**Background**

Owners of private pools want the floor, walls and waterline cleaned without standing by with a pole. We need a corded, four-wheel-drive pool cleaning robot that drives under water, scrubs and collects the dirt. The buyer is a moulder of technical plastic parts who wants a complete product of its own. It sells at a middle price, so cost counts at every piece, but the robot must last for years.

**Goals**

- Clean the floor, walls and waterline of pools up to 12 x 6 m and 3 m deep, and reverse unaided.
- Pass over the whole floor once within 30 minutes.
- Catch leaves and sand down to 0.15 mm. Hold at least 4 litres, or 2 kg of wet dirt.
- Let the owner empty it from above and change worn scrubbing parts without tools.
- Weigh no more than 11 kg dry, without cable.
- Bear 190 N at its handle when lifted out full of water, then drain by itself. Bear 100 N when hauled in by its cable.
- Keep fast-turning parts out of reach of a child's finger.

**Constraints**

- 20,000 a year.
- No larger than 530 x 480 x 310 mm.
- The poolside control box gives 30 V DC and 150 W. Its three-core floating cable is 7.5 mm thick and 18 m long, and carries a moulded sleeve with a 10 mm neck and a collar 15 mm across and 4 mm thick.
- Live parts to IP68. Chlorinated water at 10 to 35 °C, and storage in the sun.
- The maker's presses mould one material at a time, and it can't weld housings watertight. Assembly is by hand with screwdrivers and small presses.

## Design

**What the pool asks for**

A robot that weighs 93 N dry can't climb a wall on friction alone. It has to be nearly weightless in water and be pressed on the wall by something. Out of the water the case reverses: it holds about 10 kg of water, and the handle sees 190 N. The supply allows 5 A for everything.

**Design decisions**

1. **The pump's jet presses the tyres on.** The pump that sucks up the dirt can also do the pressing, so no second thruster is needed.
   - The propeller is 64 mm across with 48 mm pitch. At 2,800 rpm and without slip it would move about 24 m³/h; I count on 16.
   - Through about 1,500 mm² of louvres that is 3 m/s and 13 N (4.4 kg/s x 3 m/s).
   - The pump's axis rises at 40° to fit the body. A jet along it would press with only 8.5 N and push forward with 10 N. Backing on the floor would then need a friction of 0.8.
   - The louvres turn the jet to 65°: 12 N press, 5.6 N push. On a wall the push exceeds the robot's weight in water. Backing needs a friction of 0.35.
   - No switch stops the pump when the lid is open, and an open inlet would let a child's finger reach the propeller from inside. So 40 bars stand round it on the motor block's lid, at most 3.7 mm apart. They leave about 1,750 mm² (40 x 3.1 x 12.5, and 200 above them), more than the louvres do.

2. **The hull floods, and foam carries it.** A sealed hull would displace far more than 9.5 kg and need ballast. About 2 litres of closed-cell foam sit under the lid, behind the side panels and inside the wheels. I estimate that this leaves the robot 0.4 kg heavy. The lid foam is high up, which keeps the robot upright.

3. **Large wheels meet the wall first.** The tyres have a radius of 103.5 mm on a 273 mm wheelbase. They stand about 5 mm ahead of the handle, so they touch the wall and climb. On the same axles, wheels of 75 mm radius would leave the nose to hit first.

4. **One motor a side.** Four motors of 0.45 A would leave the pump 3.2 A and need four sealed shafts for the wheels. Two leave it 4.1 A, and running the sides at different speeds steers.
   - Each gear motor gives 0.6 N m at 120 rpm. Equal spur gears pass this to a drive shaft, whose 17-tooth pinion turns a 94-tooth ring in the rear wheel.
   - A toothed belt takes the drive to the front wheel. An idler on an eccentric tightens it.
   - The wheels turn at 21.7 rpm, or 14 m/min. Less a third for friction, a side has 2.2 N m.
   - Grip sets the need. Half of 16 N at a friction of 0.8 takes 0.66 N m at the wheels, or 0.18 N m at the motor with losses. An estimated 0.2 N m at the brush takes 0.3 N m at the motor. Together that is 0.48 of 0.6 N m.

5. **The front wheels drive the brushes.** A pinion in each front ring gear turns a half roller 5.53 times as fast as the wheel. The blade tips run at 38 m/min against 14 m/min of travel, so they scrub. They reach 0.5 mm below the tread and bend, and the tyres keep the load. The soft blades are slit strips that button on rails, because they can't be moulded onto their cores here. They peel off by hand.

6. **One dry box holds everything live.** Separate sealed motors would each need a housing and a cable entry. One block has three shaft seals, twelve motor screws with their own O-rings, one gland and one joint.
   - The joint is a 3.5 mm O-ring squeezed by 0.85 mm under 14 screws, since the housing can't be welded.
   - At 3 m the pressure is 0.03 MPa. The 3 mm floor, 116 mm wide inside, sees about 21 MPa (0.47 x 0.03 x 116² / 3²). Glass-filled PBT, which absorbs little water, breaks at about 130 MPa when cool. The motors leave about 44 W in the box (147 less 103 at the shafts), so its heat and creep in water at 35 °C must be worked out.
   - The motor gears lie above the drive shafts' gears, so the block lowers into mesh.

7. **The dirt path opens from above.** Water enters a 245 x 32 mm mouth and lifts a flap into the canister. It leaves through 100 µm mesh. Two catches hold the canister's top from outside, under ears on the rim, and are pulled outward to free it. Catches through the wall would leave gaps of about 0.4 mm, which let sand past. A plate closes the hull round the canister's rim, so that the pump draws through the mouth. The lid unlatches with one button and swings back 118°; the canister lifts out. Two rubber flaps in the belly are sucked shut in use and open when the robot is lifted.

8. **The nose is the handle.** Four 4.2 mm screws hold it to webbed bosses on the hull. When the robot hangs nose up at 190 N, the upper two take about 71 N each (95 x 27 / 36). A liner closes its back where the fingers bear. The cable's collar is clamped in an anchor moulded in the nose, so the gland takes no pull.

9. **Fixed axles carry the wheels.** They are 12 mm stainless steel, held in the hull and the belt cover. If one wheel takes half of 190 N, 20 mm outside the cover, the stress is 11 MPa (95 x 20 / 170). Plastic bushes run in water.

10. **The pump gives way to the wheels.** The pump takes 4 A and the gear motors 0.9 A: 147 W. A comparator holds the sum at 4.9 A. The cable then drops about 3.2 V: the motors run about a tenth slower than at 30 V and the jet loses about a fifth of its force, so climbing has to be recalculated. The gear motors are limited to 0.85 A, so a jam puts about 1.1 N m on a shaft (0.6 x 0.85 / 0.45).

**Making 20,000 a year**

- Injection moulding for nearly every piece, with draft on the walls and slides for side holes. Visible shells are ASA for the sun; hull and brush cores are ABS.
- Gears, pulleys and rollers are acetal, which runs wet. The propeller is glass-filled PA6.
- Wheels, ring gears, pinions, pulleys and spur gears are each one shape used in every place. Only the side panels and belt covers need left and right moulds.
- Tyres are TPU, separate from their wheels. Nine keys on each rim drive them even if they swell loose.
- Axles and shafts are turned from 316 stainless steel, with milled flats.
- Flaps and suction lip are die cut from EPDM sheet.
- Bought: motors, seals, O-rings, gland, belts, bushes, mesh sleeve, control board, plugs, cable and screws. The board comes with its sockets soldered on, and the sleeve's supplier welds it into the canisters, as assembly here has only screwdrivers and small presses.

**Cables**

The floating cable runs from the nose through two clips on the hull's left side to the block's gland. Inside, two leads serve each motor. Only the two gear motors' plugs are alike. The pump and supply leads are long enough to plug in with the block's lid lying beside it.

**Assembly**

1. Fit flaps, lip, brush bearer, bushes and drive shafts to the hull.
2. Build and close the motor block, add its gears and propeller, lower it in and screw it down.
3. Add the suction plate and the tail with its rollers.
4. Add axles, idler shafts, pulleys and belts; turn the eccentrics until the belts are taut.
5. Add brushes, belt covers, side floats and side panels.
6. Add the top float and flow guide. Clamp the cable in the nose, then screw the nose on.
7. Fit pinions and wheels, then canister and lid.

For service, the flow guide comes off with four screws and bares the propeller. A tyre needs its wheel off and the ring gear unscrewed.

**Check against the brief**

- Floor, walls, waterline, reversing: to be tested. A clogged filter weakens the jet, and air drawn in at the waterline stops the pump's pressing. Backing needs grip of 0.35, which slimy tiles may not give, so the pump slows then.
- Floor in 30 minutes: 72 m² / (0.245 m x 14 m/min) is 21 minutes plus turns, or 23 with the cable's drop. To be tested, as there are no wheel encoders and lanes will overlap.
- Sand of 0.15 mm: not shown. The canister lies on the suction funnel without a seal, so sand can pass beside the mesh; a soft lip is needed there. Wall and mesh run on unbroken, and both the mesh's openings and the play of the canister's top are 0.1 mm. The top's four 5 mm air vents open above the suction plate, so the running pump draws water in through them, not out. How much sand they let out when the robot is lifted, how flat the top lies on the rim, and how well its catches hold a full canister, are to be tested.
- Dirt: about 4.9 litres, met. 2 kg on the canister: to be tested.
- Emptying without tools: met. Brush strips need no tools either, but reaching every rail means turning the roller against its gear motor: to be tested.
- Mass: 9.5 of 11 kg, met.
- 190 N at the handle, 100 N at the cable: to be tested.
- Draining: to be tested.
- Finger safety: met at the propeller's outlet, behind 4 mm slots, and at its inlet, behind bars at most 3.7 mm apart; a small child's test finger is 5.6 mm thick. The bars cost some flow and pressing force, still to be measured. Brushes and wheels are open but slow. Once the canister is out, a finger can reach the spur gears' nip: they need a guard.
- Size: 480 x 430 x 276 mm, within 530 x 480 x 310, met.
- Supply: 147 of 150 W, not shown until the comparator's tolerance is known; it must stay under 1.5%, as the board itself takes another 24 mA. The cable's sleeve fits its anchor (15 mm collar, 15.6 mm pocket), met.
- IP68 at 3 m: to be tested.
- Pool water and sun: life to be tested. Chlorine attacks acetal and PA6, so all parts made of them, from the gears to the cable's clamp, need proven grades; the 304 latch spring must become 316. The wheel gears run unsealed, so sand will wear them. That avoids a large seal at every wheel, but stays open: test the wear, and ask the buyer whether these gears may be spare parts.
- One material a mould, no watertight welds: met. Assembly with screwdrivers and small presses: missed at the gland, which is tightened with spanners. A question to the buyer: may spanners be used for the gland?
- Cost: not costed.

design.py (build123d, millimetres) builds the pieces and their assembly, and ends with product, the parts list, where each made piece names the folder of its shop programs. Its other words: bodies: what moves as one, the first standing still; joins: how the copies of a body hold; joints: a tree, each at 0 in the pose drawn; after: joints that move first; holds_by: the pair that keeps a setting, or hand, or load; stops: copies that meet at the end of a range; couples: gears, screws, belts and cables; rolls: how it runs on the floor; springs: their two ends; cables: drawn only; order: each copy with the way it comes from, and how far; show: about six seconds of the product at work; comes_out: pulls right out; along: threaded on before the wire is fixed; yearly: how many are made in a year; spec: the ratings, loads, sizes and flows of such a product; drives: what moves each axis; tools: tool points with their payload. Part 1 of 4:

FILE: design.py
"""Four-wheel-drive corded pool cleaner. x forward, y left, z up; the origin is on the floor under the rear axle."""
import functools
import math
from itertools import accumulate

from build123d import *


# ---- axes
TYRE_R, WHEELBASE = 103.5, 273
MODULE, RING_TEETH, PINION_TEETH, GEAR_TEETH, BACKLASH = 1.75, 94, 17, 24, 0.25
BELT_PITCH, BELT_TEETH, PULLEY_TEETH, BELT_W, PULLEY_GATE = 5, 70, 14, 9, (12.5, 0)  # HTD 5M, 350 long; the gate lies outside the bushes' flanges
JOCKEY_D, JOCKEY_BORE, JOCKEY_THROW, JOCKEY_BEND, JOCKEY_Y = 27, 22, 4, 9, (128.6, 145.7)  # the belt's tensioner takes up 0.6 of centre distance each way
BRUSH_R, BRUSH_Z = 51, 50.5  # the floor bends the soft blades' tips back by 0.5; they are drawn unbent
SPOKE_ANGLES = {"rear": 14, "front": 59}
PUMP_RISE, OUTLET, BLOCK_BACK = 40, (-59, 189.5), 110  # the slope of the pump's axis, where it leaves the tail
JET_RISE = 65  # the louvres turn the jet of 13.3 N so that 12.1 N press the tyres on and 5.6 N push forward: the robot backs away at a friction of 0.35
LID_HINGE, LID_SWING, LATCH_PIVOT = (-38.5, 246.5), 118, (290, 205)
TAIL_TOP, TAIL_LEAN = (-43, 243), 18

# ---- moulding
WALL, SKIN, DRAFT, LEAST_DRAFT, SEAM_GAP = 3, 2.5, 1, 0.6, 0.8
ROOT_R, SHUT_OFF = 1.2, 3.5  # inside corners, and the lean of edges at which steel shuts on steel
PILOT = {2.9: 2.3, 3.5: 2.8, 4.2: 3.3}  # cored holes for thread-forming screws
CLEAR = {2.9: 3.3, 3.5: 4, 4: 4.3, 4.2: 4.8}

# ---- stations across the robot, from its middle plane
GEAR_Y, HULL_Y, HULL_BUSH_Y, PULLEY_Y, SLEEVE_Y, COVER_Y, COVER_BUSH_Y = 109.5, 127, 133, 134.3, 147.3, 151, 160
PINION_Y, SHAFT_END_Y, TYRE_Y, FACE_W = 165, 175.5, 166, 10.5
PINION_GATE = (5.4, 0)  # on the sleeve's end, over the shaft's flat
SHAFT_D, SHAFT_FLAT, AXLE_D, AXLE_FLAT, SLEEVE_D, BUSH_SEAT = 8, 7, 12, 10.5, 14, 6
AXLE_Y, COLLAR_Y, COLLAR_D, COLLAR_T = 128.5, 145.5, 16, 3

# ---- hull
HULL_DRAFT, BELLY_Z, BULKHEAD, BULKHEAD_TOP = 0.6, 26, (281, 93), 196
BELLY = [(-40, 61), (83, 39.8), (145, 31.3), (203, BELLY_Z)]
MOUTH_X, MOUTH_L, MOUTH_W, THROAT_L, THROAT_W, SEAT_Z = 234, 32, 245, 26, 200, 42
LIP_X, LIP_TABS, LIP_TAB_W, LIP_T, LIP_H = 210, (-85, 0, 85), 20, 2, 7
DRAIN_X, DRAIN_Y, DRAIN_Z, DRAIN_L, DRAIN_W, FLAP_T = 92, 72, 45, 36, 50, 1.5
COVER_SCREWS = [(-12, 80), (22, 116), (202, 52), (246, 108), (246, 46)]
AXLE_WEBS = [(3, 60), (0, 119), (-21, 104), (44, 101)], [(273, 117)]  # where the free webs of the rear and the front axle's boss end
PANEL_SCREWS, PANEL_LUGS, PANEL_LUG_Y, PANEL_LUG_T, PANEL_POST_H = [(196, 148), (232, 166)], (8, 72), 121, 2.2, 11  # behind the front wheel, and from above under the lid
PANEL_SOCKET, PANEL_SLOT = 8.7, 0.8  # the rear socket locates the panel; the front one is so much longer along their line
NOSE_SCREWS, NOSE_SEAT_Y = [(266, 172), (266, 136)], 155
CABLE_D, CABLE_PORT, CABLE_SLANT, CABLE_CLIPS, CABLE_Z = 7.5, (96, 198), 35, (170, 275), 182  # along the hull's left side
SEAT_RIBS, GUIDE_RIBS = (18, 50, 105), (140, 190)  # under and beside the canister
CATCH_Z, BEARER_SCREWS = 178, (108, 126)

# ---- the plate that shuts the hull round the canister, so that the pump draws through the mouth and the mesh
PLATE_TOP = [(-44.55, 229.9), (112, 202.4), (262, 202.4), (266.5, BULKHEAD_TOP), (282.8, BULKHEAD_TOP)]
PLATE_W, PLATE_GAP, PLATE_SCREWS, PLATE_SCREW_Y, PLATE_RIBS, PLATE_RIB_H = 258, 0.1, (40, 240), 131.5, (-6, 48, 102), 14

# ---- floats, which leave the flooded robot 0.4 kg heavy, with its centre of buoyancy 7 above its centre of mass
FLOAT_T, TOP_FLOAT_X, TOP_FLOAT_W, TOP_FLOAT_Z, FLOAT_POST, WHEEL_FLOAT_R, WHEEL_FLOAT_T = 20, (-3, 90), 216, 251, (22, 70), 84, 12.9

# ---- side panels and belt covers
FLANK_Z = (250, 200, 140, 40)
FLANK = [(-95, 126, 131, 135, 135), (0, 139, 147, 152, 152), (70, 146, 155, 159, 159.5), (140, 152, 160, 162, 162), (210, 155, 161, 162, 162), (290, 152, 159, 161, 161)]  # x, half widths at FLANK_Z
SEAM = [(-30, 244), (10, 241), (59, 237), (127, 230.5), (166, 225), (196, 219.5), (222, 213)]  # under the lid
SEAM_FRONT = [(240, 200), (280, 190), (400, 177)]
PANEL_FOOT = [(52, 190), (118, 142), (174, 104.5)]
PANEL_END, ARCH_R, ARCH_FLOOR_Y = 250, 108, 153.8
FENDER = [  # crest x, z, its outward direction, crest y, half its height, foot y, top of the foot
    (-62, 180, 165, 131, 3.5, 126, 5), (-58, 191, 150, 157, 3.6, 128, 5.5), (-48, 204, 130, 171, 3.8, 130, 7), (-29, 214.5, 111, 177, 3.8, 132, 9.5), (4, 219.5, 90, 179, 3.8, 136, 10.5),
    (33, 216, 76, 179, 3.8, 141, 11.5), (57, 207.5, 64, 177, 4, 145, 12.5), (85, 190.5, 54, 174, 4.2, 149, 14), (114, 167, 49, 170, 4.4, 152, 14), (140, 143, 46, 165.5, 4.2, 153, 14), (166, 119, 45, 160, 3.6, 153, 12)]
SCOOP = {166: [(62, 246), (105, 224), (136, 210), (160, 200), (178, 196), (198, 201), (228, 220)], 155: [(88, 246), (116, 228), (141, 215), (162, 206), (178, 203), (195, 208), (218, 224)],
         146: [(128, 246), (141, 235), (154, 226), (167, 220), (178, 218), (189, 221), (202, 231)]}  # the finger scoop's edge at three half widths
BULGE_TOP, BULGE_FOOT = [(84, 68), (162, 57), (165.5, 109.2), (118, 141), (84, 165.7)], [(80, 61), (174, 44), (175, 103.3), (118.3, 141.4), (80, 169.2)]

# ---- lid
DECK = [  # x, crown z, then y and z of the valley, the shoulder, the crease and the rim
    (-60, 264, 66, 262, 102, 258, 125, 253, 130, 246), (0, 269.5, 70, 266, 108, 260, 135, 250, 140, 242), (68, 269, 70, 264, 113, 257, 143, 245, 148.5, 236), (139, 266, 68, 261, 116, 252, 150, 238, 155.5, 229),
    (185, 261, 64, 257, 115, 248, 153, 230, 158.5, 221), (222, 253, 62, 251, 112, 243, 154, 222, 160, 212), (254, 239, 62, 240, 108, 237, 153, 212, 159.5, 198), (279, 222, 66, 224, 106, 228, 151, 203, 158, 190),
    (300, 206, 70, 208, 105, 218, 147, 197, 154.5, 187), (320, 191, 74, 193, 104, 206, 139, 191, 146, 183), (338, 177, 78, 179, 103, 191, 125, 183, 131, 176), (352, 165, 80, 167, 100, 176, 113, 171, 118, 165)]
SPINE = [  # x, half width, foot z, crown z
    (-22, 72, 248, 263), (-8, 74, 250, 270.5), (8, 75, 250, 273), (40, 76, 248, 275), (100, 76, 246, 276), (150, 73, 242, 274), (200, 65, 234, 269), (235, 56, 224, 263), (258, 48, 212, 254.5), (274, 41, 202, 244.5),
    (286, 33, 194, 231), (295, 25, 188, 214), (302, 16, 183, 197), (306, 10, 178, 186)]
LID_BACK, LID_LEAN, LID_BLEND, NOTCH = (-41.5, 248.6), 24, 7, [(356, 104), (325, 93), (300, 82), (303, 45), (305, 0)]
KNUCKLE_Y, KNUCKLES_Y, KNUCKLE_R, LUGS_Y, LUG_W, HINGE_PIN = 96, (86, 106), 4, (90.2, 96, 101.8), 3.4, (3, 24)
BUTTON = [(29, 241), (11, 212)]  # half width and height at its top and foot
HOOK_W = 13
VENT_X, VENT_SLOTS = -14, 3
KEEPER_SCREW, PIVOT_Y, SPRING_Z, SPRING_X, SPRING_D, LATCH_TRAVEL = (273, 37), 22, 228, (261, 283), 8, 10

# ---- nose with the handle
NOSE = [(50, 350), (76, 357), (100, 363), (125, 368), (146, 369), (165, 366), (182, 358), (202, 342)]  # z, front x; the tyres meet a wall 5 before the grip
NOSE_BACK, NOSE_Y, NOSE_BAND, NOSE_FLANGE, NOSE_FULLNESS = 251, 159, 16, 4.2, 3.3
NOSE_FOOT = [(NOSE_BACK, 126), (297, 123), (300, 86), (390, 91.5)]  # its lower edges lean 3.5 degrees, for the mould's shut-off
BRUSH_ARCH = [(143, 70), (135, 137), (0, 144)]
GRIP, GRIP_T, GRIP_SCREWS = [(89, 180), (77, 147)], 2, [(-48, 163), (48, 163)]
LINER_W, LINER_Z, LINER_FLOOR = 114, (140.5, 182.8), 1.5  # the handle's back
CLAMP_AT, CLAMP_RISE, CLAMP_SPAN, CLAMP_T = (331, 80, 163), 45, 26, 3.5  # the cable's anchor behind the handle
SLEEVE_NECK, SLEEVE_COLLAR, SLEEVE_ENDS = 10, (15, 4), (-9, 36)  # the sleeve on the cable

# ---- tail
TAIL_L, TAIL_W, TAIL_BOSSES, TAIL_BOSS_Z, TAIL_RIBS = 110, 259, (22, 88), -11, (20, 105)
GUIDE_W, GUIDE_PITCH, LOUVRE_H, SLOT_W, SLOTS = 88, (70, 62), 7, 4, 7  # 16 m3/h leave at 3 m/s, through slots too narrow for a child's finger
ROLLER_Y, ROLLER_AT, ROLLER_D, ROLLER_W, ROLLER_PIN, BRACKET_W, BRACKET_SCREWS, PIN_BOSS = 66, (50.5, 20.5), 24, 18, 4, 26, (20, 31), (12, 28)
BRACKET = [(4, 9), (17, 9), (32, 12.5), (39, 19), (45, 26.5), (52, 28), (57, 22.5), (60, 3)]  # down the tail, out from it

# ---- wheel, from the tyre's inner face
TYRE_W, RIM_R, CARCASS_R, TREAD_REPEATS, FIN_ANGLE, BEAD_R, BEAD = 40, 92, 98.5, 16, 4.1, 88.3, (2.5, 5.5)
RIM_KEYS, RIM_KEY_W, RIM_KEY_T, RIM_KEY_R, RIM_KEY_PLAY = 9, 8, 2.4, 90.3, 0.2  # on the rim's edge, in notches of the bead: they drive a tyre that has swollen or relaxed
HUB_D, HUB_END, WELL_R, CAP_R, CAP_SEAT, CAP_TOP = 20, 35, 13.5, 15, 42.5, 49
SPOKE_EDGE = [(86, 13), (62, 19.5), (46, 27), (32.5, 46), (29.5, 73), (38, 92), (52, 97.5), (66, 97.7), (86, 97)]  # radius and angle from a spoke
RING_OUT_R, RING_WEB, RING_SCREW_R, RING_GATE = 88, 15, 44, (-20, 0)
RING_VENTS, RING_VENT_D, RING_VENT_R = 6, 8, 76  # the room between float and rim floods and drains through these

# ---- brushes
BLADES, CORE_R, CORE_L, CORE_Y, BEARER_W = 28, 35, 64, 6.5, 10
CORE_RIBS, CORE_VENT_D, CORE_VENT_R = 4, 12, 24.5  # a hole in the web between each two ribs: the roller floods and drains through its open inner end
RAILS, RAIL, SLIT_W = (0, 360 / BLADES, 90, 180, 270), [(-1, 1), (0.3, 1), (1, 1.8), (1.6, 1.8)], 1.2  # dovetails on the core: their angles, and height and half width

# ---- motor block, about the pump's axis on its joint face
TUB_X, TUB_L, TUB_W, TUB_DEPTH, TUB_R, FLANGE_W, FLANGE_T = 20, 122, 194, 56, 9, 11, 5
GASKET_CORD, REBATE_W, REBATE_H, SEAL_D, SEAL_W = 3.5, 4.8, 2.65, 16, 7  # the cord is squeezed by 0.85
MOTOR_D, MOTOR_GEARBOX, MOTOR_CAN, MOTOR_PCD, MOTOR_Y, MOTOR_Z, MOTOR_SPIGOT = 42, 28, 38, 35, 93, -26, 2.5
PUMP_D, PUMP_L, PUMP_PCD, PUMP_Z, PROP_Z, PROP_L, PROP_R, DUCT_R = 63, 95, 45, 46, 62, 18, 32, 34
STANDOFFS, STANDOFF_D, GLAND_AT, DUCT_Z = [(24, -13), (-22, -24)], 8.6, (-4, 68), 63
INLET_BARS, INLET_BAR, INLET_BAR_R = 40, (3, 2), 33.1  # they keep fingers from the propeller's inlet: at most 3.7 apart
BOARD_AT, BOARD_L, BOARD_W, BOARD_T, BOARD_HOLES = (-3, 63, -45), 64, 54, 1.6, (56, 46)

# ---- canister
CAN_X, CAN_L, CAN_W, CAN_TOP, CAN_R, CAN_RIM, CHIMNEY_H, MESH_T = 190.5, 135, 236, 218, 12, 8.5, 14, 0.3
INLET_SCREWS, INLET_SCREW_X, HANDLE_Y, HANDLE_TOP = (-75, 0, 75), 213, 58, 256
WINDOW_ROWS, WINDOW_W, WINDOW_PITCH, LONG_WINDOWS, SHORT_WINDOWS, FLOOR_WINDOWS = ((49, 126), (130, 205)), 31, 35.5, 6, 3, (149, 187)
CAN_RIB, CAN_RIB_T, CAN_RAMP, KEY_Y, KEY_DEPTH, KEY_NOTCH = 5.5, 2.2, 40, -107, 13, 10
CATCH_W, CATCH_ARM_W, CATCH_Y, CATCH_DEPTH, CATCH_TOP, CAN_VENTS = 12, 28, 130.5, 2.4, 230, (45, 92)  # the top's two clips hook under ears on the rim, and give at a pull of 9 N


def sin(a):
    return math.sin(math.radians(a))


def cos(a):
    return math.cos(math.radians(a))


def tan(a):
    return math.tan(math.radians(a))


def polar(r, a, about=(0, 0)):
    return about[0] + r * cos(a), about[1] + r * sin(a)


def bearing_to(a, b):
    return math.degrees(math.atan2(b[1] - a[1], b[0] - a[0]))


def height_on(line, x):
    (a, p), (b, q) = next((pair for pair in zip(line, line[1:]) if x <= pair[1][0]), line[-2:])
    return p + (q - p) * (x - a) / (b - a)


def plate_line(depth):
    """The suction plate's side view, so far under its top."""
    return [(x - 0.5 * depth * (k in (2, 3)), z - depth) for k, (x, z) in enumerate(PLATE_TOP)]


def hull_y(z):
    return HULL_Y + (z - BELLY_Z) * tan(HULL_DRAFT)


def bulkhead_x(z):
    return BULKHEAD[0] + (z - BULKHEAD[1]) * tan(DRAFT)


# ---- places worked out from the sizes; side views are (x, z)
SIDE, FRONT = Plane.XZ, Plane.YZ  # SIDE faces the robot's right
REAR_AXLE, FRONT_AXLE = (0, TYRE_R), (WHEELBASE, TYRE_R)
MESH_R, GEAR_SPAN = MODULE * (RING_TEETH - PINION_TEETH) / 2, MODULE * GEAR_TEETH + 0.2  # the spur gears stand 0.2 wide, for a backlash of 0.4
PULLEY_R, BELT_BACK = PULLEY_TEETH * BELT_PITCH / (2 * math.pi), 1.17
JOCKEY_REACH = PULLEY_R + BELT_BACK + JOCKEY_D / 2
BELT_SPAN = (BELT_PITCH * (BELT_TEETH - PULLEY_TEETH) + 2 * JOCKEY_REACH * (tan(JOCKEY_BEND) - math.radians(JOCKEY_BEND))) / (1 + 1 / cos(JOCKEY_BEND))
JOCKEY_RISE = (JOCKEY_REACH - BELT_SPAN / 2 * sin(JOCKEY_BEND)) / cos(JOCKEY_BEND)
DRIVE_AXIS = polar(MESH_R, 0, REAR_AXLE)
IDLER_AXIS = polar(MESH_R, 180 + math.degrees(math.acos(((WHEELBASE - MESH_R) ** 2 + MESH_R ** 2 - BELT_SPAN ** 2) / (2 * MESH_R * (WHEELBASE - MESH_R)))), FRONT_AXLE)
BELT_ANGLE = bearing_to(DRIVE_AXIS, IDLER_AXIS)
JOCKEY_AXIS = polar(JOCKEY_RISE, BELT_ANGLE + 90, polar(BELT_SPAN / 2, BELT_ANGLE, DRIVE_AXIS))
JOCKEY_SCREW = polar(JOCKEY_THROW, BELT_ANGLE, JOCKEY_AXIS)
BRUSH_AXIS = (WHEELBASE + math.sqrt(MESH_R ** 2 - (TYRE_R - BRUSH_Z) ** 2), BRUSH_Z)
BLOCK = Plane((OUTLET[0] + BLOCK_BACK * cos(PUMP_RISE), 0, OUTLET[1] - BLOCK_BACK * sin(PUMP_RISE)), (sin(PUMP_RISE), 0, cos(PUMP_RISE)), (-cos(PUMP_RISE), 0, sin(PUMP_RISE)))
TAIL = Plane((TAIL_TOP[0], 0, TAIL_TOP[1]), (0, 1, 0), (-cos(TAIL_LEAN), 0, sin(TAIL_LEAN)))
DRIVE_IN_BLOCK = BLOCK.to_local_coords(Vector(DRIVE_AXIS[0], 0, DRIVE_AXIS[1]))
MOTOR_X = DRIVE_IN_BLOCK.X + math.sqrt(GEAR_SPAN ** 2 - (MOTOR_Z - DRIVE_IN_BLOCK.Z) ** 2)
HINGE_IN_TAIL = TAIL.to_local_coords(Vector(LID_HINGE[0], 0, LID_HINGE[1]))


def side_view(plane, x, y, z):
    point = plane.from_local_coords((x, y, z))
    return point.X, point.Z


MOTOR_AXIS = side_view(BLOCK, MOTOR_X, 0, MOTOR_Z)
BLOCK_SCREWS = [side_view(BLOCK, x, 0, z) for x, z in STANDOFFS]
TAIL_SCREWS = [side_view(TAIL, 0, y, TAIL_BOSS_Z) for y in TAIL_BOSSES]
OUTLET_Y = TAIL.to_local_coords(Vector(OUTLET[0], 0, OUTLET[1])).Y
GUIDE_SCREWS = [(i * GUIDE_PITCH[0] / 2, OUTLET_Y + j * GUIDE_PITCH[1] / 2) for i in (-1, 1) for j in (-1, 1)]
CLAMP = Plane(CLAMP_AT, (0, -cos(CLAMP_RISE), sin(CLAMP_RISE)), (-1, 0, 0))  # x runs out along the cable, z astern
CLAMP_SCREWS = [(0, k * CLAMP_SPAN / 2) for k in (-1, 1)]
LINER_X = NOSE[-2][1] - NOSE_BAND
HULL_RIM = plate_line(WALL)
PANEL_POSTS = [(x, height_on(PLATE_TOP, x) + PANEL_POST_H) for x in PANEL_LUGS]


# ---- sketches and features that several pieces use
def outline(*runs, steps=None):
    """A closed sketch. A point is a corner, a list of points a smooth curve, and a list of three an arc; lines join them. The sections of a loft share their curve's steps."""
    edges, ends = [], []
    for run in runs:
        points = [Vector(p) for p in (run if isinstance(run, list) else [run])]
        if len(points) > 1:
            edges.append(Edge.make_three_point_arc(*points) if len(points) == 3 else Edge.make_spline(points, parameters=steps and [0, *accumulate(steps)]))
        ends.append((points[0], points[-1]))
    edges += [Edge.make_line(a[1], b[0]) for a, b in zip(ends, ends[1:] + ends[:1]) if (a[1] - b[0]).length > 1e-6]
    face = Face(Wire.combine(edges)[0])
    return face if face.normal_at().Z > 0 else -face


def even(rows, count):
    """Rows at even steps, on curves that pass through the given ones and never overshoot them."""
    steps = [math.hypot(b[0] - a[0], max(abs(v - u) for u, v in zip(a[1:], b[1:]))) for a, b in zip(rows, rows[1:])]
    rates = [[(v - u) / h for u, v in zip(a, b)] for a, b, h in zip(rows, rows[1:], steps)]
    slopes = [rates[0], *([2 * p * q / (p + q) if p * q > 0 else 0 for p, q in zip(a, b)] for a, b in zip(rates, rates[1:])), rates[-1]]
    out = []
    for i in range(count):
        s, k = i * sum(steps) / (count - 1), 0
        while k < len(steps) - 1 and s > steps[k]:
            s, k = s - steps[k], k + 1
        t, h = s / steps[k], steps[k]
        out.append([(1 + 2 * t) * (1 - t) ** 2 * a + t * (1 - t) ** 2 * h * p + t * t * (3 - 2 * t) * b + t * t * (t - 1) * h * q for a, b, p, q in zip(rows[k], rows[k + 1], slopes[k], slopes[k + 1])])
    return out


def rounded(points, radius):
    face = outline(*points)
    return face.fillet_2d(radius, face.vertices())


def oblong(length, width, radius=0, at=(0, 0)):
    corners = [(at[0] + i * length / 2, at[1] + j * width / 2) for i, j in ((-1, -1), (1, -1), (1, 1), (-1, 1))]
    return rounded(corners, radius) if radius else outline(*corners)


def both_halves(half):
    return [*half, *[(-a, b) for a, b in half[::-1] if a]]


def d_shape(d, flat, at=(0, 0)):
    """A shaft's section with its flat toward +x."""
    x = flat - d / 2
    y = math.sqrt(d * d / 4 - x * x)
    return outline([(at[0] + x, at[1] + y), (at[0] - d / 2, at[1]), (at[0] + x, at[1] - y)])


def inset(face, by):
    return Face(face.outer_wire().offset_2d(-by, Kind.INTERSECTION)) if by else face


def blend(*sections, plane=Plane.XY, ruled=True):
    """A loft through (sketch, height) pairs."""
    return Solid.make_loft([plane.offset(h) * face.outer_wire() for face, h in sections], ruled)


def prism(face, start, end, plane=Plane.XY, draft=0):
    """An extrusion from one height to another, which narrows by its draft on the way."""
    with BuildPart() as made:
        extrude(plane.offset(start) * face, amount=abs(end - start), dir=plane.z_dir * math.copysign(1, end - start))
    if not draft:
        return made.part.solid()
    walls = [f for f in made.faces() if abs(f.normal_at().dot(plane.z_dir)) < 0.01]
    return made.part.solid().draft(walls, Plane(plane.offset(start).origin, z_dir=plane.z_dir * math.copysign(1, end - start)), draft)


def post(d, start, end, at=(0, 0), plane=Plane.XY, draft=0):
    """A round boss or hole, d across at its start."""
    base = Plane(plane.from_local_coords((*at, start)), plane.x_dir, plane.z_dir * math.copysign(1, end - start))
    length = abs(end - start)
    return Solid.make_cone(d / 2, d / 2 - length * tan(draft), length, base) if draft else Solid.make_cylinder(d / 2, length, base)


def pilot(size, mouth, floor, at=(0, 0), plane=Plane.XY):
    """The cored hole for a thread-forming screw, with its lead-in."""
    return post(PILOT[size] + 0.1, mouth, floor, at, plane, LEAST_DRAFT).fuse(post(PILOT[size] + 1, mouth, mouth + math.copysign(0.6, floor - mouth), at, plane, 45))


def waisted(d, start, end, at=(0, 0), plane=Plane.XY):
    """A hole that two core pins form: d across in its middle."""
    return [post(d, (start + end) / 2, mouth, at, plane, -LEAST_DRAFT) for mouth in (start, end)]


def rib(face, at, thickness, plane, root, draft=LEAST_DRAFT):
    """An upright rib with that side view, which thins from the height of its root."""
    slab = prism(face, at - thickness / 2, at + thickness / 2, plane)
    return slab.draft([f for f in slab.faces() if abs(f.normal_at().dot(plane.z_dir)) > 0.99], Plane.XY.offset(root), draft)


def web(start, end, top, root, thickness=1.8):
    """A rib between two points of the side view, which thickens from its top to its root."""
    across = bearing_to(start, end) + 90
    return prism(outline(*[polar(side * thickness / 2, across, at) for at, side in ((start, 1), (start, -1), (end, -1), (end, 1))]), top, root, SIDE, -LEAST_DRAFT)


def inside_corners(part, least=50):
    """The edges at which two faces meet in a hollow corner that turns by so many degrees or more."""
    sides = {}
    for face in part.faces():
        for edge in face.edges():
            sides.setdefault(edge, []).append((face.normal_at(edge @ 0.5), edge % 0.5))
    return [edge for edge, ((a, along), *others) in sides.items() if any(a.dot(b) < cos(least) and a.cross(along).dot(b) > 0 for b, _ in others)]


def spaced(count, pitch):
    return [(k - (count - 1) / 2) * pitch for k in range(count)]


def turned(*runs):
    """A revolve about z of an outline of (radius, z)."""
    return Solid.revolve(Plane.XZ * outline(*runs), 360, Axis.Z)


def around(shape, count, start=0):
    return [shape.rotate(Axis.Z, start + k * 360 / count) for k in range(count)]


def pair(*shapes, about=Plane.XZ):
    return [*shapes, *[s.mirror(about) for s in shapes]]


def gear_outline(teeth, addendum=1, dedendum=1.25, backlash=BACKLASH / 2):
    """Involute teeth of 20 degrees, one of them centred on +x."""
    pitch = MODULE * teeth / 2
    base, tip, root = pitch * cos(20), pitch + addendum * MODULE, pitch - dedendum * MODULE
    involute = lambda r: math.sqrt(r * r / base ** 2 - 1) - math.acos(base / r)
    half = lambda r: math.degrees((math.pi * MODULE / 2 - backlash) / (2 * pitch) + involute(pitch) - involute(max(r, base)))
    radii = (root, pitch - 0.2 * MODULE, tip)
    return outline(*[[polar(r, k * 360 / teeth + way * half(r)) for r in radii[::-way]] for k in range(teeth) for way in (-1, 1)])


# ---- side panels and belt covers (the right ones; the left are their mirror images)
@functools.cache
def flank(wall=0.0):
    """The body's side, or what lies a wall's thickness inside it."""
    sections = [(outline([(wall - y, z) for y, z in zip(row[1:], FLANK_Z)], (-100, FLANK_Z[-1]), (-100, FLANK_Z[0]), steps=(50, 60, 100)), row[0]) for row in FLANK]
    return blend(*sections, plane=FRONT, ruled=False)


def fender(wall):
    """The hollow rib that arches over the rear wheel and runs out toward the front one."""
    sections = []
    for x, z, angle, crest, half, foot, top in FENDER:
        across = Plane((x, 0, z), (cos(angle), 0, sin(angle)), (-sin(angle), 0, cos(angle)))
        top -= wall * min(math.hypot(1, (top - half) / (crest - foot)), 1.3)
        low, crest, half, foot = half + 0.06 * (crest - foot) - wall, crest - wall, half - wall, foot - wall
        sections.append(across * outline((-low, -foot), (-half, -crest), (0.5 * half, -crest), (half, 0.6 * half - crest), (top, -foot)).outer_wire())
    form = Solid.make_loft(sections)
    crease = form.edges().filter_by(lambda edge: edge.length > 100 and edge.center().Y < -170).sort_by(Axis.Z)[0]
    return form.fillet(ROOT_R, [crease]) if wall == SKIN else form  # rounded inside its lower edge


def scoop(wall):
    edges = [(outline([(x + 0.35 * wall * (k - 4) / 3, z - 0.8 * wall) for k, (x, z) in enumerate(edge)], (edge[-1][0] + 2, 256), (edge[0][0] - 2, 256), steps=(30, 27, 21, 16, 17, 25)), y - wall * (0.6 if y > 146 else 1)) for y, edge in SCOOP.items()]
    return blend(*edges, plane=SIDE, ruled=False)


@functools.cache
def panel_form(wall=0.0):
    with BuildPart() as form:
        add(flank(wall))
        add(fender(wall))
        if not wall:
            fillet(inside_corners(form.part, 20), ROOT_R)
        add(scoop(wall), mode=Mode.SUBTRACT)
        add(post(2 * (ARCH_R - 7.5 + 0.42 * wall), ARCH_FLOOR_Y - wall, 172, FRONT_AXLE, SIDE, -43), mode=Mode.SUBTRACT)  # the front wheel's arch
    return form.part


def panel_outline():
    under_fender = [polar(half + 0.06 * (crest - foot) + 1.5, angle + 180, (x, z)) for x, z, angle, crest, half, foot, _ in FENDER[1:6]]
    return outline((-42, 243.5), [(x, z - SEAM_GAP / 2) for x, z in SEAM], (240, 199.5), (PANEL_END, 197), (PANEL_END, 150), (200, 140), (186, PANEL_FOOT[2][1]), *PANEL_FOOT[::-1], [(52, 203.2), *under_fender[::-1]], (-56, 177), (-67, 177), (-64.5, 196), (-53.5, 210.5))


@functools.cache
def make_right_side_panel():
    inner, (near, far) = ARCH_FLOOR_Y - SKIN, PANEL_SCREWS
    slot = lambda d: Pos(*far) * Rot(0, 0, bearing_to(near, far)) * oblong(d + PANEL_SLOT, d, d / 2 - 0.1)
    with BuildPart() as room:  # a round socket and a slotted one for the hull's bosses, and lugs on the suction plate's posts
        add(panel_form(SKIN))
        add(post(12, inner - 2, inner + 1, near, SIDE, -DRAFT) - post(PANEL_SOCKET, inner - 2, inner, near, SIDE, 3), mode=Mode.SUBTRACT)
        add(prism(slot(12), inner - 2, inner + 1, SIDE, -DRAFT) - prism(slot(PANEL_SOCKET), inner - 2, inner, SIDE, 3), mode=Mode.SUBTRACT)
        add([prism(oblong(11, PANEL_LUG_T - 0.2, at=(x, z + PANEL_LUG_T / 2)), PANEL_LUG_Y - 5, 160, SIDE, -LEAST_DRAFT) for x, z in PANEL_POSTS], mode=Mode.SUBTRACT)
    with BuildPart() as step:  # the narrow band along its foot
        add(prism(outline(*[(x, z + 3) for x, z in PANEL_FOOT[:2]], (PANEL_FOOT[2][0] - 4, PANEL_FOOT[2][1] + 4.5), *[(x - 4, z - 3) for x, z in PANEL_FOOT[::-1]]), 150, 170, SIDE))
        add(flank(0.5), mode=Mode.SUBTRACT)
    with BuildPart() as panel:
        add(panel_form())
        add(prism(panel_outline(), 110, 190, SIDE), mode=Mode.INTERSECT)
        add([room.part, step.part], mode=Mode.SUBTRACT)
        add([post(CLEAR[4.2], inner, 160, at, SIDE) for at in PANEL_SCREWS] + [post(CLEAR[3.5], z - 1, z + 4, (x, -PANEL_LUG_Y)) for x, z in PANEL_POSTS], mode=Mode.SUBTRACT)
    return panel.part


def make_left_side_panel():
    with BuildPart() as panel:
        add(mirror(make_right_side_panel(), Plane.XZ, mode=Mode.PRIVATE))
    return panel.part


def hull_slab(wall=0.0):
    """All that lies between the hull's drafted sides."""
    return prism(outline(*both_halves([(hull_y(0) - wall, 0), (hull_y(280) - wall, 280)])), -120, 400, FRONT)


@functools.cache
def cover_form(wall=0.0):
    edge = rounded([(-26, 60), (83, 39.5), (145, 31), (203, BELLY_Z), (328, 24), (343, 52), (340, 83), (297, 85), (294, 122), (182, 122), (74, 183), (30, 130), (-26, 124)], 9)
    with BuildPart() as bulge:
        add(blend((inset(rounded(BULGE_FOOT, 4), wall * 0.85), COVER_Y - 0.6 - wall * 0.7), (inset(rounded(BULGE_TOP, 4), wall * 0.85), 163 - wall * 0.7), plane=SIDE))
        add(flank(wall), mode=Mode.INTERSECT)
    with BuildPart() as form:
        add(prism(inset(edge, wall), 124 - wall, COVER_Y - wall, SIDE, 1.5))
        chamfer(form.faces().sort_by(Axis.Y)[0].edges(), 2 - 0.58 * wall)
        add(bulge.part)
        if wall:
            add(prism(inset(rounded(BULGE_FOOT, 4), wall * 0.85), COVER_Y - wall - 1, COVER_Y - 0.6 - wall * 0.7, SIDE))
            fillet([edge for edge in form.edges() if edge.center().Y < -COVER_Y - 4], ROOT_R)
        else:
            fillet(inside_corners(form.part, 30), ROOT_R)
    return form.part


@functools.cache
def make_right_belt_cover():
    shafts, axles, inner = (DRIVE_AXIS, IDLER_AXIS, BRUSH_AXIS), (REAR_AXLE, FRONT_AXLE), COVER_Y - SKIN
    with BuildPart() as cover:
        add(cover_form())
        add(cover_form(SKIN), mode=Mode.SUBTRACT)
        add([hull_slab(-0.2), post(2 * BRUSH_R + 8, 100, 139, BRUSH_AXIS, SIDE, 3)], mode=Mode.SUBTRACT)
        add([post(SLEEVE_D + 8, COVER_Y - 1, COVER_BUSH_Y, at, SIDE, DRAFT) for at in shafts])  # bush seats
        add([post(AXLE_D + 6.5, COVER_Y - 1, TYRE_Y - 0.3, at, SIDE, DRAFT) for at in axles])  # axle guides with their gussets
        fillet([edge for edge in inside_corners(cover.part) if edge.is_closed], ROOT_R / 2)
        add([web(polar(16, a, at), polar(16, a + 180, at), TYRE_Y - 5, COVER_Y - 1, 1.5) for at in axles for a in (0, 90)])
        add([hole for at in shafts for hole in (post(SLEEVE_D + 2, inner, inner + BUSH_SEAT + 0.2, at, SIDE), post(SLEEVE_D + 1.2, inner + BUSH_SEAT, 170, at, SIDE, -DRAFT))], mode=Mode.SUBTRACT)
        slot = oblong(AXLE_D + 1.3, AXLE_D + 0.04, AXLE_D / 2, REAR_AXLE)  # the front axle locates the cover, and the rear one has room along it
        add([*waisted(AXLE_D + 0.04, inner, TYRE_Y, FRONT_AXLE, SIDE), *[prism(slot, (inner + TYRE_Y) / 2, end, SIDE, -LEAST_DRAFT) for end in (inner, TYRE_Y)]], mode=Mode.SUBTRACT)
        add([post(CLEAR[4.2], inner, 170, at, SIDE) for at in COVER_SCREWS], mode=Mode.SUBTRACT)
        add([post(d, inner, inner + 0.7, at, SIDE, 45) for d, places in ((SLEEVE_D + 3, shafts), (AXLE_D + 1.2, axles[1:]), (AXLE_D + 2, axles[:1])) for at in places], mode=Mode.SUBTRACT)  # lead-ins
        add([post(10, inner, COVER_Y, at, SIDE) for at in BLOCK_SCREWS], mode=Mode.SUBTRACT)  # the motor block's screws come out through these
    return cover.part


def make_left_belt_cover():
    with BuildPart() as cover:
        add(mirror(make_right_belt_cover(), Plane.XZ, mode=Mode.PRIVATE))
    return cover.part


# ---- lid
def slope_of(rows, k, column):
    before, after = rows[max(k - 1, 0)], rows[min(k + 1, len(rows) - 1)]
    return (after[column] - before[column]) / (after[0] - before[0])


def deck(wall):
    sections, rows = [], even(DECK, 19)
    for k, (x, crown, y1, z1, y2, z2, y3, z3, y4, z4) in enumerate(rows):
        drop = [wall * math.hypot(1.04, slope_of(rows, k, column)) for column in (1, 3, 5)]
        narrow = wall * math.hypot(1, slope_of(rows, k, 8))
        crease, hem = (y3 - 0.6 * narrow, z3 - 0.85 * wall), (y4 + (y4 - y3) * 0.8 - 1.15 * narrow, z4 - (z3 - z4) * 0.8 - 2 - 0.1 * wall)
        top = both_halves([crease, (y2, z2 - drop[2]), (y1, z1 - drop[1]), (0, crown - drop[0])])
        sections.append((outline(hem, top, (-hem[0], hem[1]), (-hem[0] - 2, 140 - wall), (hem[0] + 2, 140 - wall), steps=(42, 42, 66, 66, 42, 42)), x))
    return blend(*sections, plane=FRONT, ruled=False)


def spine(wall):
    """The raised back that narrows to the latch button."""
    sections, rows = [], even(SPINE, 26)
    for k, (x, half, foot, crown) in enumerate(rows):
        half, crown, foot = half - wall * math.hypot(1.05, slope_of(rows, k, 1)), crown - wall * math.hypot(1, slope_of(rows, k, 3)), foot - 1.5 * wall
        arch = [(across * half, foot + up * (crown - foot)) for across, up in ((1, 0), (0.94, 0.5), (0.82, 0.8), (0.48, 0.95), (0, 1))]
        sections.append((outline(both_halves(arch), steps=(16, 14, 22, 28, 28, 22, 14, 16)), x))
    return blend(*sections, plane=FRONT, ruled=False)


@functools.cache
def lid_form(wall=0.0):
    back = lambda z: LID_BACK[0] + (z - LID_BACK[1]) * tan(LID_LEAN) + wall / cos(LID_LEAN)
    plan = lambda x: rounded([(x, -108), (x + 13, -180), (460, -180), (460, 180), (x + 13, 180), (x, 108)], 30)
    with BuildPart() as form:
        add(deck(wall))
        add(spine(wall))
        add(blend((plan(back(120)), 120), (plan(back(290)), 290)), mode=Mode.INTERSECT)
        fillet([edge for edge in form.edges() if edge.center().X < SEAM[0][0] and edge.center().Z > 252], LID_BLEND - wall)  # the blend along its back
    return form.part


def under_lid():
    """All that lies below the lid's rim, which stands higher along the hinge."""
    seam, front = [[(x, z + SEAM_GAP / 2) for x, z in points] for points in (SEAM, SEAM_FRONT)]
    hinge = [(200, -140), (200, LID_HINGE[0] + 2.2), (116, LID_HINGE[0] + 2.2), (116, SEAM[0][0])]
    return [prism(outline((-140, seam[0][1]), seam, *front, (480, 170), (480, 60), (-140, 60)), -260, 260, SIDE), prism(outline(*[(x, y) for y, x in both_halves(hinge)]), LID_BACK[1] + SEAM_GAP / 2, 230, draft=-SHUT_OFF)]


def button_outline(gap):
    return inset(rounded(both_halves(BUTTON), 7), gap)


def button_window():
    return blend((button_outline(0.2), SPRING_X[0] + 5), (button_outline(-1.6), 400), plane=FRONT)


def knuckle_notches():
    return pair(*[prism(oblong(18, 4.8, at=(LID_HINGE[0] - 3, y)), 240, LID_HINGE[1] + 7.5) for y in KNUCKLES_Y])


def hinge_lug(y):
    x, z = LID_HINGE
    return prism(outline([(x - KNUCKLE_R, z), (x, z - KNUCKLE_R), (x + KNUCKLE_R, z)], (x + 8, z + 7.5), (x + 4, z + 9), (x - 1.8, z + 4.3)), y - LUG_W / 2, y + LUG_W / 2, SIDE)


def hand_slot(*grows):
    """The room for the hand behind the handle, grown so far at its foot and at its top."""
    sections = []
    for grow, z in zip(grows, (170, 240)):
        left = [(x - grow, y + grow * (y > 60)) for x, y in NOTCH]
        right = [(x, -y) for x, y in left]
        sections.append((outline(right[:3], right[2:] + left[-2:1:-1], left[2::-1], (370 + grow, 110 + grow), (370 + grow, -110 - grow), steps=(37, 45, 45, 37)), z))
    return blend(*sections)


@functools.cache
def make_lid():
    px, pz = LATCH_PIVOT
    with BuildPart() as room:  # what the core leaves standing
        add(lid_form(SKIN))
        add(pair(prism(oblong(12, 2.4, at=(px, PIVOT_Y)), pz - 2.7, 260, draft=-LEAST_DRAFT)), mode=Mode.SUBTRACT)  # the latch's bearings
        add(pair(post(6.4, pz - 2.7, 265, KEEPER_SCREW, draft=-LEAST_DRAFT)), mode=Mode.SUBTRACT)
        add(prism(outline(*[(SPRING_X[0] + x, y) for x, y in ((-1.6, -6.4), (4, -6.4), (4, -4.8), (0, -4.8), (0, 4.8), (4, 4.8), (4, 6.4), (-1.6, 6.4))]), SPRING_Z - 6, 270, draft=-LEAST_DRAFT), mode=Mode.SUBTRACT)  # spring seat
        add(pair(prism(oblong(12, 1.6, at=(BULKHEAD[0], 62)), BULKHEAD_TOP, 250, draft=-LEAST_DRAFT)), mode=Mode.SUBTRACT)  # feet on the suction plate
        add(prism(oblong(1.5, 30, at=(CAN_X, 0)), HANDLE_TOP + 1, 280, draft=-LEAST_DRAFT), mode=Mode.SUBTRACT)  # keeps the canister from floating off its seat
        add(hand_slot(1.6, 2.4), mode=Mode.SUBTRACT)  # the lip that turns down round the hand's slot
        brace = outline((LID_HINGE[0] - 3, 250), (LID_HINGE[0] + 8, 250), (-6, 257), (-5, 280), (LID_HINGE[0] - 3, 280))
        add(pair(*[rib(brace, y, 1.4, SIDE, 250, -LEAST_DRAFT) for y in (ROLLER_Y - 11, ROLLER_Y + 11, KNUCKLE_Y)]), mode=Mode.SUBTRACT)  # braces behind the stop and the hinge
        add(pair(*[prism(outline((LID_HINGE[0], 254), (LID_HINGE[0] + 8, 254), (LID_HINGE[0] + 16, 268), (LID_HINGE[0], 268)), y - LUG_W / 2, y + LUG_W / 2, SIDE) for y in LUGS_Y]), mode=Mode.SUBTRACT)  # the lugs' roots
        add(pair(prism(oblong(9, 58, at=(LID_HINGE[0], 84)), LID_HINGE[1] + 7.8, 280, draft=-LEAST_DRAFT)), mode=Mode.SUBTRACT)  # and a beam over the knuckles' notches
    with BuildPart() as lid:
        add(lid_form())
        add(under_lid(), mode=Mode.SUBTRACT)
        add(room.part, mode=Mode.SUBTRACT)
        add(hand_slot(0.4, -0.4), mode=Mode.SUBTRACT)
        add(button_window(), mode=Mode.SUBTRACT)
        add([prism(oblong(2.5, 36, 1, (VENT_X + 6 * k, 0)), 255, 280) for k in range(VENT_SLOTS)], mode=Mode.SUBTRACT)  # air vents
        add(knuckle_notches(), mode=Mode.SUBTRACT)
        add(pair(*[hinge_lug(y) for y in LUGS_Y]))
        add(post(HINGE_PIN[0] + 0.25, -120, 120, LID_HINGE, SIDE), mode=Mode.SUBTRACT)
        add(prism(outline((px - 7, pz - 4), (px + 2.75, pz - 4), [polar(2.7, a, LATCH_PIVOT) for a in (0, 45, 90)], (px - 7, pz + 2.7)), -PIVOT_Y - 3, PIVOT_Y + 3, SIDE), mode=Mode.SUBTRACT)
        add(pair(pilot(2.9, pz - 2.7, pz + 17, KEEPER_SCREW)), mode=Mode.SUBTRACT)
    return lid.part


# ---- nose, which is the carrying handle
def nose_plan(front, wall):
    """The nose seen from above: a full bow that leaves its sides with draft."""
    depth, half = front - NOSE_BACK + 6, NOSE_Y - wall
    bow = [(NOSE_BACK - 6 + depth * sin(a) ** (2 / NOSE_FULLNESS), (half - 3 * sin(a) ** (2 / NOSE_FULLNESS)) * cos(a) ** (2 / NOSE_FULLNESS)) for a in (0, 3, 10, 22, 37, 53, 68, 81)]
    return outline([*bow, (front, 0), *[(x, -y) for x, y in bow[::-1]]], (NOSE_BACK - 30, -half - 1), (NOSE_BACK - 30, half + 1), steps=(20, 22, 26, 26, 30, 34, 36, 46, 46, 36, 34, 30, 26, 26, 22, 20))


@functools.cache
def bow(wall=0.0):
    return blend(*[(nose_plan(front - wall * math.hypot(1, slope_of(NOSE, k, 1)), wall), z) for k, (z, front) in enumerate(NOSE)], ruled=False)


def nose_bounds(wall=0.0):
    """What lies between the lid's seam and the arch over the brushes."""
    with BuildPart() as bounds:
        flange = wall * NOSE_FLANGE / WALL
        add(prism(outline((200, 210 - flange), *[(x, z - SEAM_GAP / 2 - flange) for x, z in SEAM_FRONT], (400, 60), (200, 60)), -180, 180, SIDE))
        arch = lambda grow: rounded(both_halves([(y + grow, z + grow) for y, z in ((BRUSH_ARCH[0][0] + 4, 30), BRUSH_ARCH[1])] + [(0, BRUSH_ARCH[2][1] + grow)]), 20 + grow)
        add(blend((arch(wall - 4), 190), (arch(wall + 1), 410), plane=FRONT), mode=Mode.SUBTRACT)
    return bounds.part


def grip_seat(y):
    return height_on(NOSE, GRIP_SCREWS[0][1]) - 13


def nose_opening():
    """What the flanges leave open behind the bow."""
    return prism(nose_plan(LINER_X, NOSE_BAND - 2), 40, 210)


def collar_pocket():
    across, thick = SLEEVE_COLLAR
    return prism(oblong(thick + 0.3, across + 0.6), 0, -40, CLAMP, LEAST_DRAFT)


def sleeve_seat(plane):
    """The round in which anchor and clamp squeeze the sleeve's neck."""
    return post(SLEEVE_NECK - 0.3, -8, 8, plane=Plane(plane.origin, plane.y_dir, plane.x_dir))


@functools.cache
def make_nose():
    with BuildPart() as anchor:  # for the cable
        add([prism(oblong(8.4, CLAMP_SPAN + 7.4, 3.6), 0, -45, CLAMP, -LEAST_DRAFT), prism(oblong(1.6, 46, at=(CLAMP_AT[1], CLAMP_AT[2] - 1)), LINER_X, 380, FRONT, -LEAST_DRAFT)])
        add([collar_pocket(), sleeve_seat(CLAMP), *[pilot(3.5, 0, -36, at, CLAMP) for at in CLAMP_SCREWS]], mode=Mode.SUBTRACT)
        add(bow(WALL / 2), mode=Mode.INTERSECT)
        add(nose_bounds(WALL / 2), mode=Mode.INTERSECT)
    with BuildPart() as room:
        add(bow(WALL))
        add(nose_bounds(WALL), mode=Mode.INTERSECT)
        add(prism(oblong(200, 400, at=(NOSE_BACK + 98, 0)), 70, 220), mode=Mode.INTERSECT)
        fillet([edge for edge in room.edges().filter_by(GeomType.BSPLINE) if edge.center().X > NOSE_BACK and edge.center().Z > 170], WALL / 2)  # where the top flange leaves the bow
        fillet([edge for edge in room.edges().filter_by(GeomType.BSPLINE) if edge.center().Z < 160 and edge.bounding_box().min.X > NOSE_FOOT[2][0]], ROOT_R / 2)  # and the lower one, in its narrow angle
        add([post(11.5, grip_seat(y) - 2, 385, (y, z), FRONT, -DRAFT) for y, z in GRIP_SCREWS], mode=Mode.SUBTRACT)  # cups for the grip's bosses
        add(pair(*[prism(oblong(70, 9, at=(x + 5, z)), NOSE_SEAT_Y, 170, SIDE) for x, z in NOSE_SCREWS]), mode=Mode.SUBTRACT)  # pads on the hull's bosses
    with BuildPart() as nose:
        add(bow())
        add(nose_bounds(), mode=Mode.INTERSECT)
        add(prism(outline((NOSE_BACK, 200), *NOSE_FOOT, (390, 200)), -170, 170, SIDE), mode=Mode.INTERSECT)
        add(room.part, mode=Mode.SUBTRACT)
        add([nose_opening(), prism(oblong(20, LINER_W + 1, at=(LINER_X - 9.99, 0)), 130, 200)], mode=Mode.SUBTRACT)
        add(anchor.part)
        add([post(7.4, grip_seat(y), 385, (y, z), FRONT, -DRAFT) for y, z in GRIP_SCREWS] + [post(CLEAR[2.9], 340, 370, at, FRONT) for at in GRIP_SCREWS], mode=Mode.SUBTRACT)
        add(pair(*[post(d, y, 165, at, SIDE) for at in NOSE_SCREWS for d, y in ((CLEAR[4.2], 150), (9, NOSE_SEAT_Y + WALL))]), mode=Mode.SUBTRACT)
    return nose.part


def make_grip():
    with BuildPart() as behind:
        add(bow(-0.15))
        add([post(6.6, grip_seat(y), 385, (y, z), FRONT, -LEAST_DRAFT) for y, z in GRIP_SCREWS], mode=Mode.SUBTRACT)
    with BuildPart() as grip:
        add(bow(-GRIP_T - 0.15))
        add(prism(rounded(both_halves(GRIP), 3), 330, 390, FRONT), mode=Mode.INTERSECT)
        add(behind.part, mode=Mode.SUBTRACT)
        add([pilot(2.9, grip_seat(y), grip_seat(y) + 9, (y, z), FRONT) for y, z in GRIP_SCREWS], mode=Mode.SUBTRACT)
    return grip.part


def make_handle_liner():  # shuts the handle's back, where the fingers bear
    low, high = LINER_Z
    with BuildPart() as liner:
        add(prism(oblong(LINER_W, high - low, 5, (0, (low + high) / 2)), LINER_X, LINER_X - WALL, FRONT, 3))
        fillet(liner.faces().sort_by(Axis.X)[0].edges(), 2.4)
        for y, z in GRIP_SCREWS:
            floor = grip_seat(y) - 2
            add(post(10.4, floor, LINER_X - 1, (y, z), FRONT, -DRAFT))
            add([post(6.6, floor - LINER_FLOOR, LINER_X - WALL, (y, z), FRONT, -DRAFT), post(CLEAR[2.9], LINER_X, floor, (y, z), FRONT)], mode=Mode.SUBTRACT)
    return liner.part


def collar_round(wall=0.0):
    r, half = SLEEVE_COLLAR[0] / 2 + 0.2 + wall, SLEEVE_COLLAR[1] / 2 + 0.1 + wall
    return Solid.revolve(outline((-half - 0.15, 0), (-half, r), (half, r), (half + 0.15, 0)), 180, Axis.X)


def make_cable_clamp():  # shuts the sleeve's collar in the nose's anchor; x runs along the cable
    with BuildPart() as clamp:
        with BuildSketch():
            SlotCenterToCenter(CLAMP_SPAN, 9.6, rotation=90)
            with Locations(*CLAMP_SCREWS):
                Circle(CLEAR[3.5] / 2, mode=Mode.SUBTRACT)
        extrude(amount=CLAMP_T, taper=DRAFT)
        add(collar_round(2))
        add([collar_round(), sleeve_seat(Plane.XY)], mode=Mode.SUBTRACT)
    return clamp.part


# ---- wheel; z runs outward from the tyre's inner face
def spoke_gap(grow):
    """The edge of the hollow between two spokes, moved into the spokes by grow."""
    edge = Edge.make_spline([Vector(polar(r, a)) for r, a in SPOKE_EDGE])
    points = [edge @ (k / 12) + (edge % (k / 12)).cross(Vector(0, 0, 1)) * -grow for k in range(13)]
    return outline([(p.X, p.Y) for p in points], polar(120, 85), polar(120, 25))

def spoke_flute(wall):
    """A spindle that dips into the spoke and leaves a lens-shaped flute."""
    spindle = Solid.revolve(outline((-30, 0), [(-30, 1 + 0.8 * wall), (0, 5.6 + 0.8 * wall), (30, 1 + 0.8 * wall)], (30, 0)), 360, Axis.X)
    return Pos(50, 0.8, 45.9) * Rot(0, 5.9, -1.5) * Rot(90, 0, 0) * spindle


@functools.cache
def wheel_form(wall=0.0):
    """The dished face with its three raised spokes, on a full drum."""
    w = wall
    with BuildPart() as gap:
        add(blend((spoke_gap(-5 + 0.75 * w), 37 - 0.7 * w), (spoke_gap(2 + 0.75 * w), 47 - 0.7 * w), (spoke_gap(2.5 + 0.75 * w), 52)).fuse(blend((spoke_gap(-5.5 + 0.75 * w), 28), (spoke_gap(-5 + 0.75 * w), 37 - 0.7 * w))))
        add(turned([(20, 41 - w), (50, 38.5 - w), (81, 34 - w)], (81, 55), (20, 55)), mode=Mode.INTERSECT)
    lip = [(RIM_R - 0.4 - w, 39 - 0.8 * w)] if w else [(RIM_R - 0.4, 37.5), (RIM_R - 1.5, 39), (87.5, 39)]
    with BuildPart() as form:
        add(turned((0, BEAD[1] - w), (RIM_R - w, BEAD[1] - w), *lip, (82 + 0.35 * w, 33.5 - w), (79 - 0.4 * w, 33.5 - w),
                   [(72 - 0.45 * w, 40.5 - 0.95 * w), (47, 43.5 - w), (20.5 + 0.3 * w, 45.5 - w)], (CAP_R + 0.5 + 0.85 * w, CAP_SEAT - 0.55 * w), (WELL_R + 0.9 * w + 0.1, CAP_SEAT - 0.7 * w), (WELL_R + 0.9 * w, HUB_END - w), (0, HUB_END - w)))
        add(around(gap.part, 3) + around(spoke_flute(w), 3), mode=Mode.SUBTRACT)
        if w:
            fillet(form.edges().filter_by(GeomType.CIRCLE).filter_by_position(Axis.Z, HUB_END, 50).sort_by(SortBy.LENGTH)[-1], ROOT_R)  # inside the rim's lip
            fillet(form.edges().filter_by(GeomType.BSPLINE).sort_by(SortBy.LENGTH)[-3:], ROOT_R)  # and inside the spokes' crests
    return form.part


def cap_windows():
    return pair(prism(oblong(6, 2.5, at=(0, WELL_R - 1.55)), HUB_END - WALL - 1, HUB_END + 1))


@functools.cache
def make_wheel():
    top = RING_WEB + SKIN
    with BuildPart() as room:
        add(wheel_form(WALL))
        add([post(HUB_D, 1, 50, draft=-LEAST_DRAFT), *around(post(7.4, top, 50, (RING_SCREW_R, 0), draft=-LEAST_DRAFT), 3, 60)], mode=Mode.SUBTRACT)  # hub and bosses for the ring gear
        add(around(prism(oblong(86, 1.5, at=(51, 0)), top + 5, 50, draft=-LEAST_DRAFT), 3, 60), mode=Mode.SUBTRACT)  # ribs
    with BuildPart() as wheel:
        add(wheel_form())
        add(post(HUB_D, 1, BEAD[1] + 1, draft=-LEAST_DRAFT))
        add(room.part, mode=Mode.SUBTRACT)
        add([*waisted(AXLE_D + 1.2, 1, HUB_END), *cap_windows()], mode=Mode.SUBTRACT)
        for end, way in ((1, 1), (HUB_END, -1)):  # bush seats
            add([post(AXLE_D + 2, end, end + way * (BUSH_SEAT + 0.2)), post(AXLE_D + 3, end, end + way * 0.6, draft=45)], mode=Mode.SUBTRACT)
        add(around(pilot(3.5, top, 35, (RING_SCREW_R, 0)), 3, 60), mode=Mode.SUBTRACT)
        add(around(prism(oblong(RIM_KEY_T, RIM_KEY_W, ROOT_R / 2, (RIM_KEY_R, 0)), BEAD[1], BEAD[0] + RIM_KEY_PLAY, draft=DRAFT), RIM_KEYS, 180 / RIM_KEYS))
    return wheel.part


def make_tyre():
    step = 360 / TREAD_REPEATS
    block = [(-0.2, 0), (0.2, 4), (3.6, 4), (FIN_ANGLE - 0.2, 5), (FIN_ANGLE + 0.2, 5), (4.6, 4), (8.4, 4), (8.7, 5), (9.1, 5), (9.4, 4), (12.8, 4), (13.2, 0), (15.4, 0), (15.8, 4), (19.7, 4), (20.1, 0)]  # angle, height: a long block with two fins, a short one
    tread = outline(*[polar(CARCASS_R + h * (TYRE_R - CARCASS_R) / 5 + 0.2 * (not h), k * step + a) for k in range(TREAD_REPEATS) for a, h in block])
    notch = oblong(2 * RIM_KEY_T, RIM_KEY_W + 2 * RIM_KEY_PLAY, ROOT_R / 2, (RIM_KEY_R - RIM_KEY_T / 2 + RIM_KEY_PLAY, 0))
    with BuildPart() as tyre:
        add([prism(tread, 1.5, TYRE_W / 2), prism(tread, TYRE_W / 2, TYRE_W - 1.5).rotate(Axis.Z, step / 2)])
        add(turned((RIM_R - 2, 0), (CARCASS_R - 1, 0), (CARCASS_R, 1), (CARCASS_R, TYRE_W - 1), (CARCASS_R - 1, TYRE_W), (RIM_R - 2, TYRE_W)))
        add(turned((CARCASS_R - 1, TYRE_W / 2 - 2.5), (TYRE_R - 0.6, TYRE_W / 2 - 2), (TYRE_R - 0.6, TYRE_W / 2 + 2), (CARCASS_R - 1, TYRE_W / 2 + 2.5)))  # centre rib
        add(turned((0, -1), (RIM_R, -1), (RIM_R - 0.1, BEAD[0]), (BEAD_R + 0.7, BEAD[0]), (BEAD_R, BEAD[0] + 0.7), (BEAD_R, BEAD[1]), (RIM_R - 0.5, BEAD[1]), (RIM_R - 0.5, TYRE_W - 2.5), (RIM_R + 0.8, TYRE_W + 0.1), (0, TYRE_W + 0.1)), mode=Mode.SUBTRACT)  # its bead is trapped between wheel and ring gear
        add(around(prism(notch, *BEAD), RIM_KEYS, 180 / RIM_KEYS), mode=Mode.SUBTRACT)
    return tyre.part


def make_wheel_float():  # shut in between wheel and ring gear
    with BuildPart() as disc:
        add(post(2 * WHEEL_FLOAT_R, 0, WHEEL_FLOAT_T, draft=1.5))
        add(around(prism(oblong(90, 3, at=(50, 0)), 4.8, WHEEL_FLOAT_T, draft=-1.5), 3, 60), mode=Mode.SUBTRACT)  # for the wheel's ribs
        add([post(HUB_D + 1, 0, WHEEL_FLOAT_T, draft=-1.5), *around(post(8, 0, WHEEL_FLOAT_T, (RING_SCREW_R, 0), draft=-1.5), 3, 60)], mode=Mode.SUBTRACT)
        add(around(post(12, 0, WHEEL_FLOAT_T, (RING_SCREW_R + 12, 0), draft=-1.5), 3), mode=Mode.SUBTRACT)  # drains
        add(around(post(10, 0, 1.5, RING_GATE, draft=30), 3), mode=Mode.SUBTRACT)  # whichever way it goes in, a pocket clears the vestige of the ring gear's gate
    return disc.part


def make_hub_cap():
    catch, leg = HUB_END - WALL - 0.1, WELL_R - 0.4
    with BuildPart() as cap:
        add(turned((0, CAP_TOP - 0.5), (3.5, CAP_TOP - 0.5), [(3.8, CAP_TOP), (9.5, CAP_TOP - 1.9), (CAP_R, CAP_SEAT + 0.8)], (CAP_R, CAP_SEAT), [(CAP_R - 3.4, CAP_SEAT), (7.5, CAP_TOP - 3.4), (2, CAP_TOP - 2.1)], (0, CAP_TOP - 2.1)))
        add(pair(prism(outline((leg - 1.5, CAP_SEAT + 0.5), (leg - 1.3, catch - 3), (leg - 0.4, catch - 3), (leg + 0.8, catch - 1), (leg + 0.8, catch - 0.8), (leg, catch), (leg, CAP_SEAT + 0.5)), -2.5, 2.5, FRONT)))  # snap legs, ramped both ways so that the cap prises off
    return cap.part


# ---- latch
def make_latch_button():
    px, pz = LATCH_PIVOT
    foot = BUTTON[1][1] + 0.6
    hook = [(px - 1.5, foot + 2.3), (px - 1.5, CATCH_Z - 0.2), (px - 5.5, CATCH_Z - 0.3), (px - 5.5, CATCH_Z - 1.2), (px - 1, CATCH_Z - 7), (px + 1.5, CATCH_Z - 7), (px + 1.5, foot), (px + 4.5, foot), (px + 4, foot + 2.4)]
    with BuildPart() as behind:  # hook, spring seat and stop peg
        add(spine(SKIN - 0.6))
        add([post(4.4, SPRING_X[0] + 4.2, 295, (0, SPRING_Z), FRONT, -LEAST_DRAFT), prism(oblong(SPRING_D + 1, 1.6, at=(0, SPRING_Z)), SPRING_X[1], 295, FRONT)], mode=Mode.SUBTRACT)
    with BuildPart() as button:
        add(spine(-0.6))
        add(prism(button_outline(0.6), SPRING_X[0] + 4.2, 310, FRONT), mode=Mode.INTERSECT)
        add(behind.part, mode=Mode.SUBTRACT)
        add([prism(outline(*hook), -HOOK_W / 2, HOOK_W / 2, SIDE), prism(outline((px - 1.5, foot + 1), (px + 4, foot + 1), (px - 1.5, 224)), -0.8, 0.8, SIDE), post(5, -PIVOT_Y - 2.5, PIVOT_Y + 2.5, LATCH_PIVOT, SIDE)])
        add(pair(post(5, PIVOT_Y - 4, PIVOT_Y - 1.6, LATCH_PIVOT, SIDE), prism(oblong(2.4, 6, at=(px, pz + 3)), PIVOT_Y - 4, PIVOT_Y - 1.6, SIDE)))  # cheeks that centre it
    return button.part


def make_latch_keeper():
    px, pz = LATCH_PIVOT
    half = [(KEEPER_SCREW[0] - 5, KEEPER_SCREW[1] + 5), (KEEPER_SCREW[0] + 6, KEEPER_SCREW[1] + 5), (px + 5, PIVOT_Y + 3), (px + 5, 7.2), (px - 1.55, 7.2)]
    with BuildPart() as keeper:
        with BuildSketch(Plane.XY.offset(pz - 2.7)):
            Polygon(*[(x, -y) for x, y in half], *half[::-1], align=None)
            with Locations(KEEPER_SCREW, (KEEPER_SCREW[0], -KEEPER_SCREW[1])):
                Circle(CLEAR[2.9] / 2, mode=Mode.SUBTRACT)
        extrude(amount=-SKIN)
        add(pair(prism(oblong(2.6, 2.4, at=(px - 4, PIVOT_Y)), pz - 2.7, pz + 2.4, draft=DRAFT)))  # these close the latch's bearings
    return keeper.part
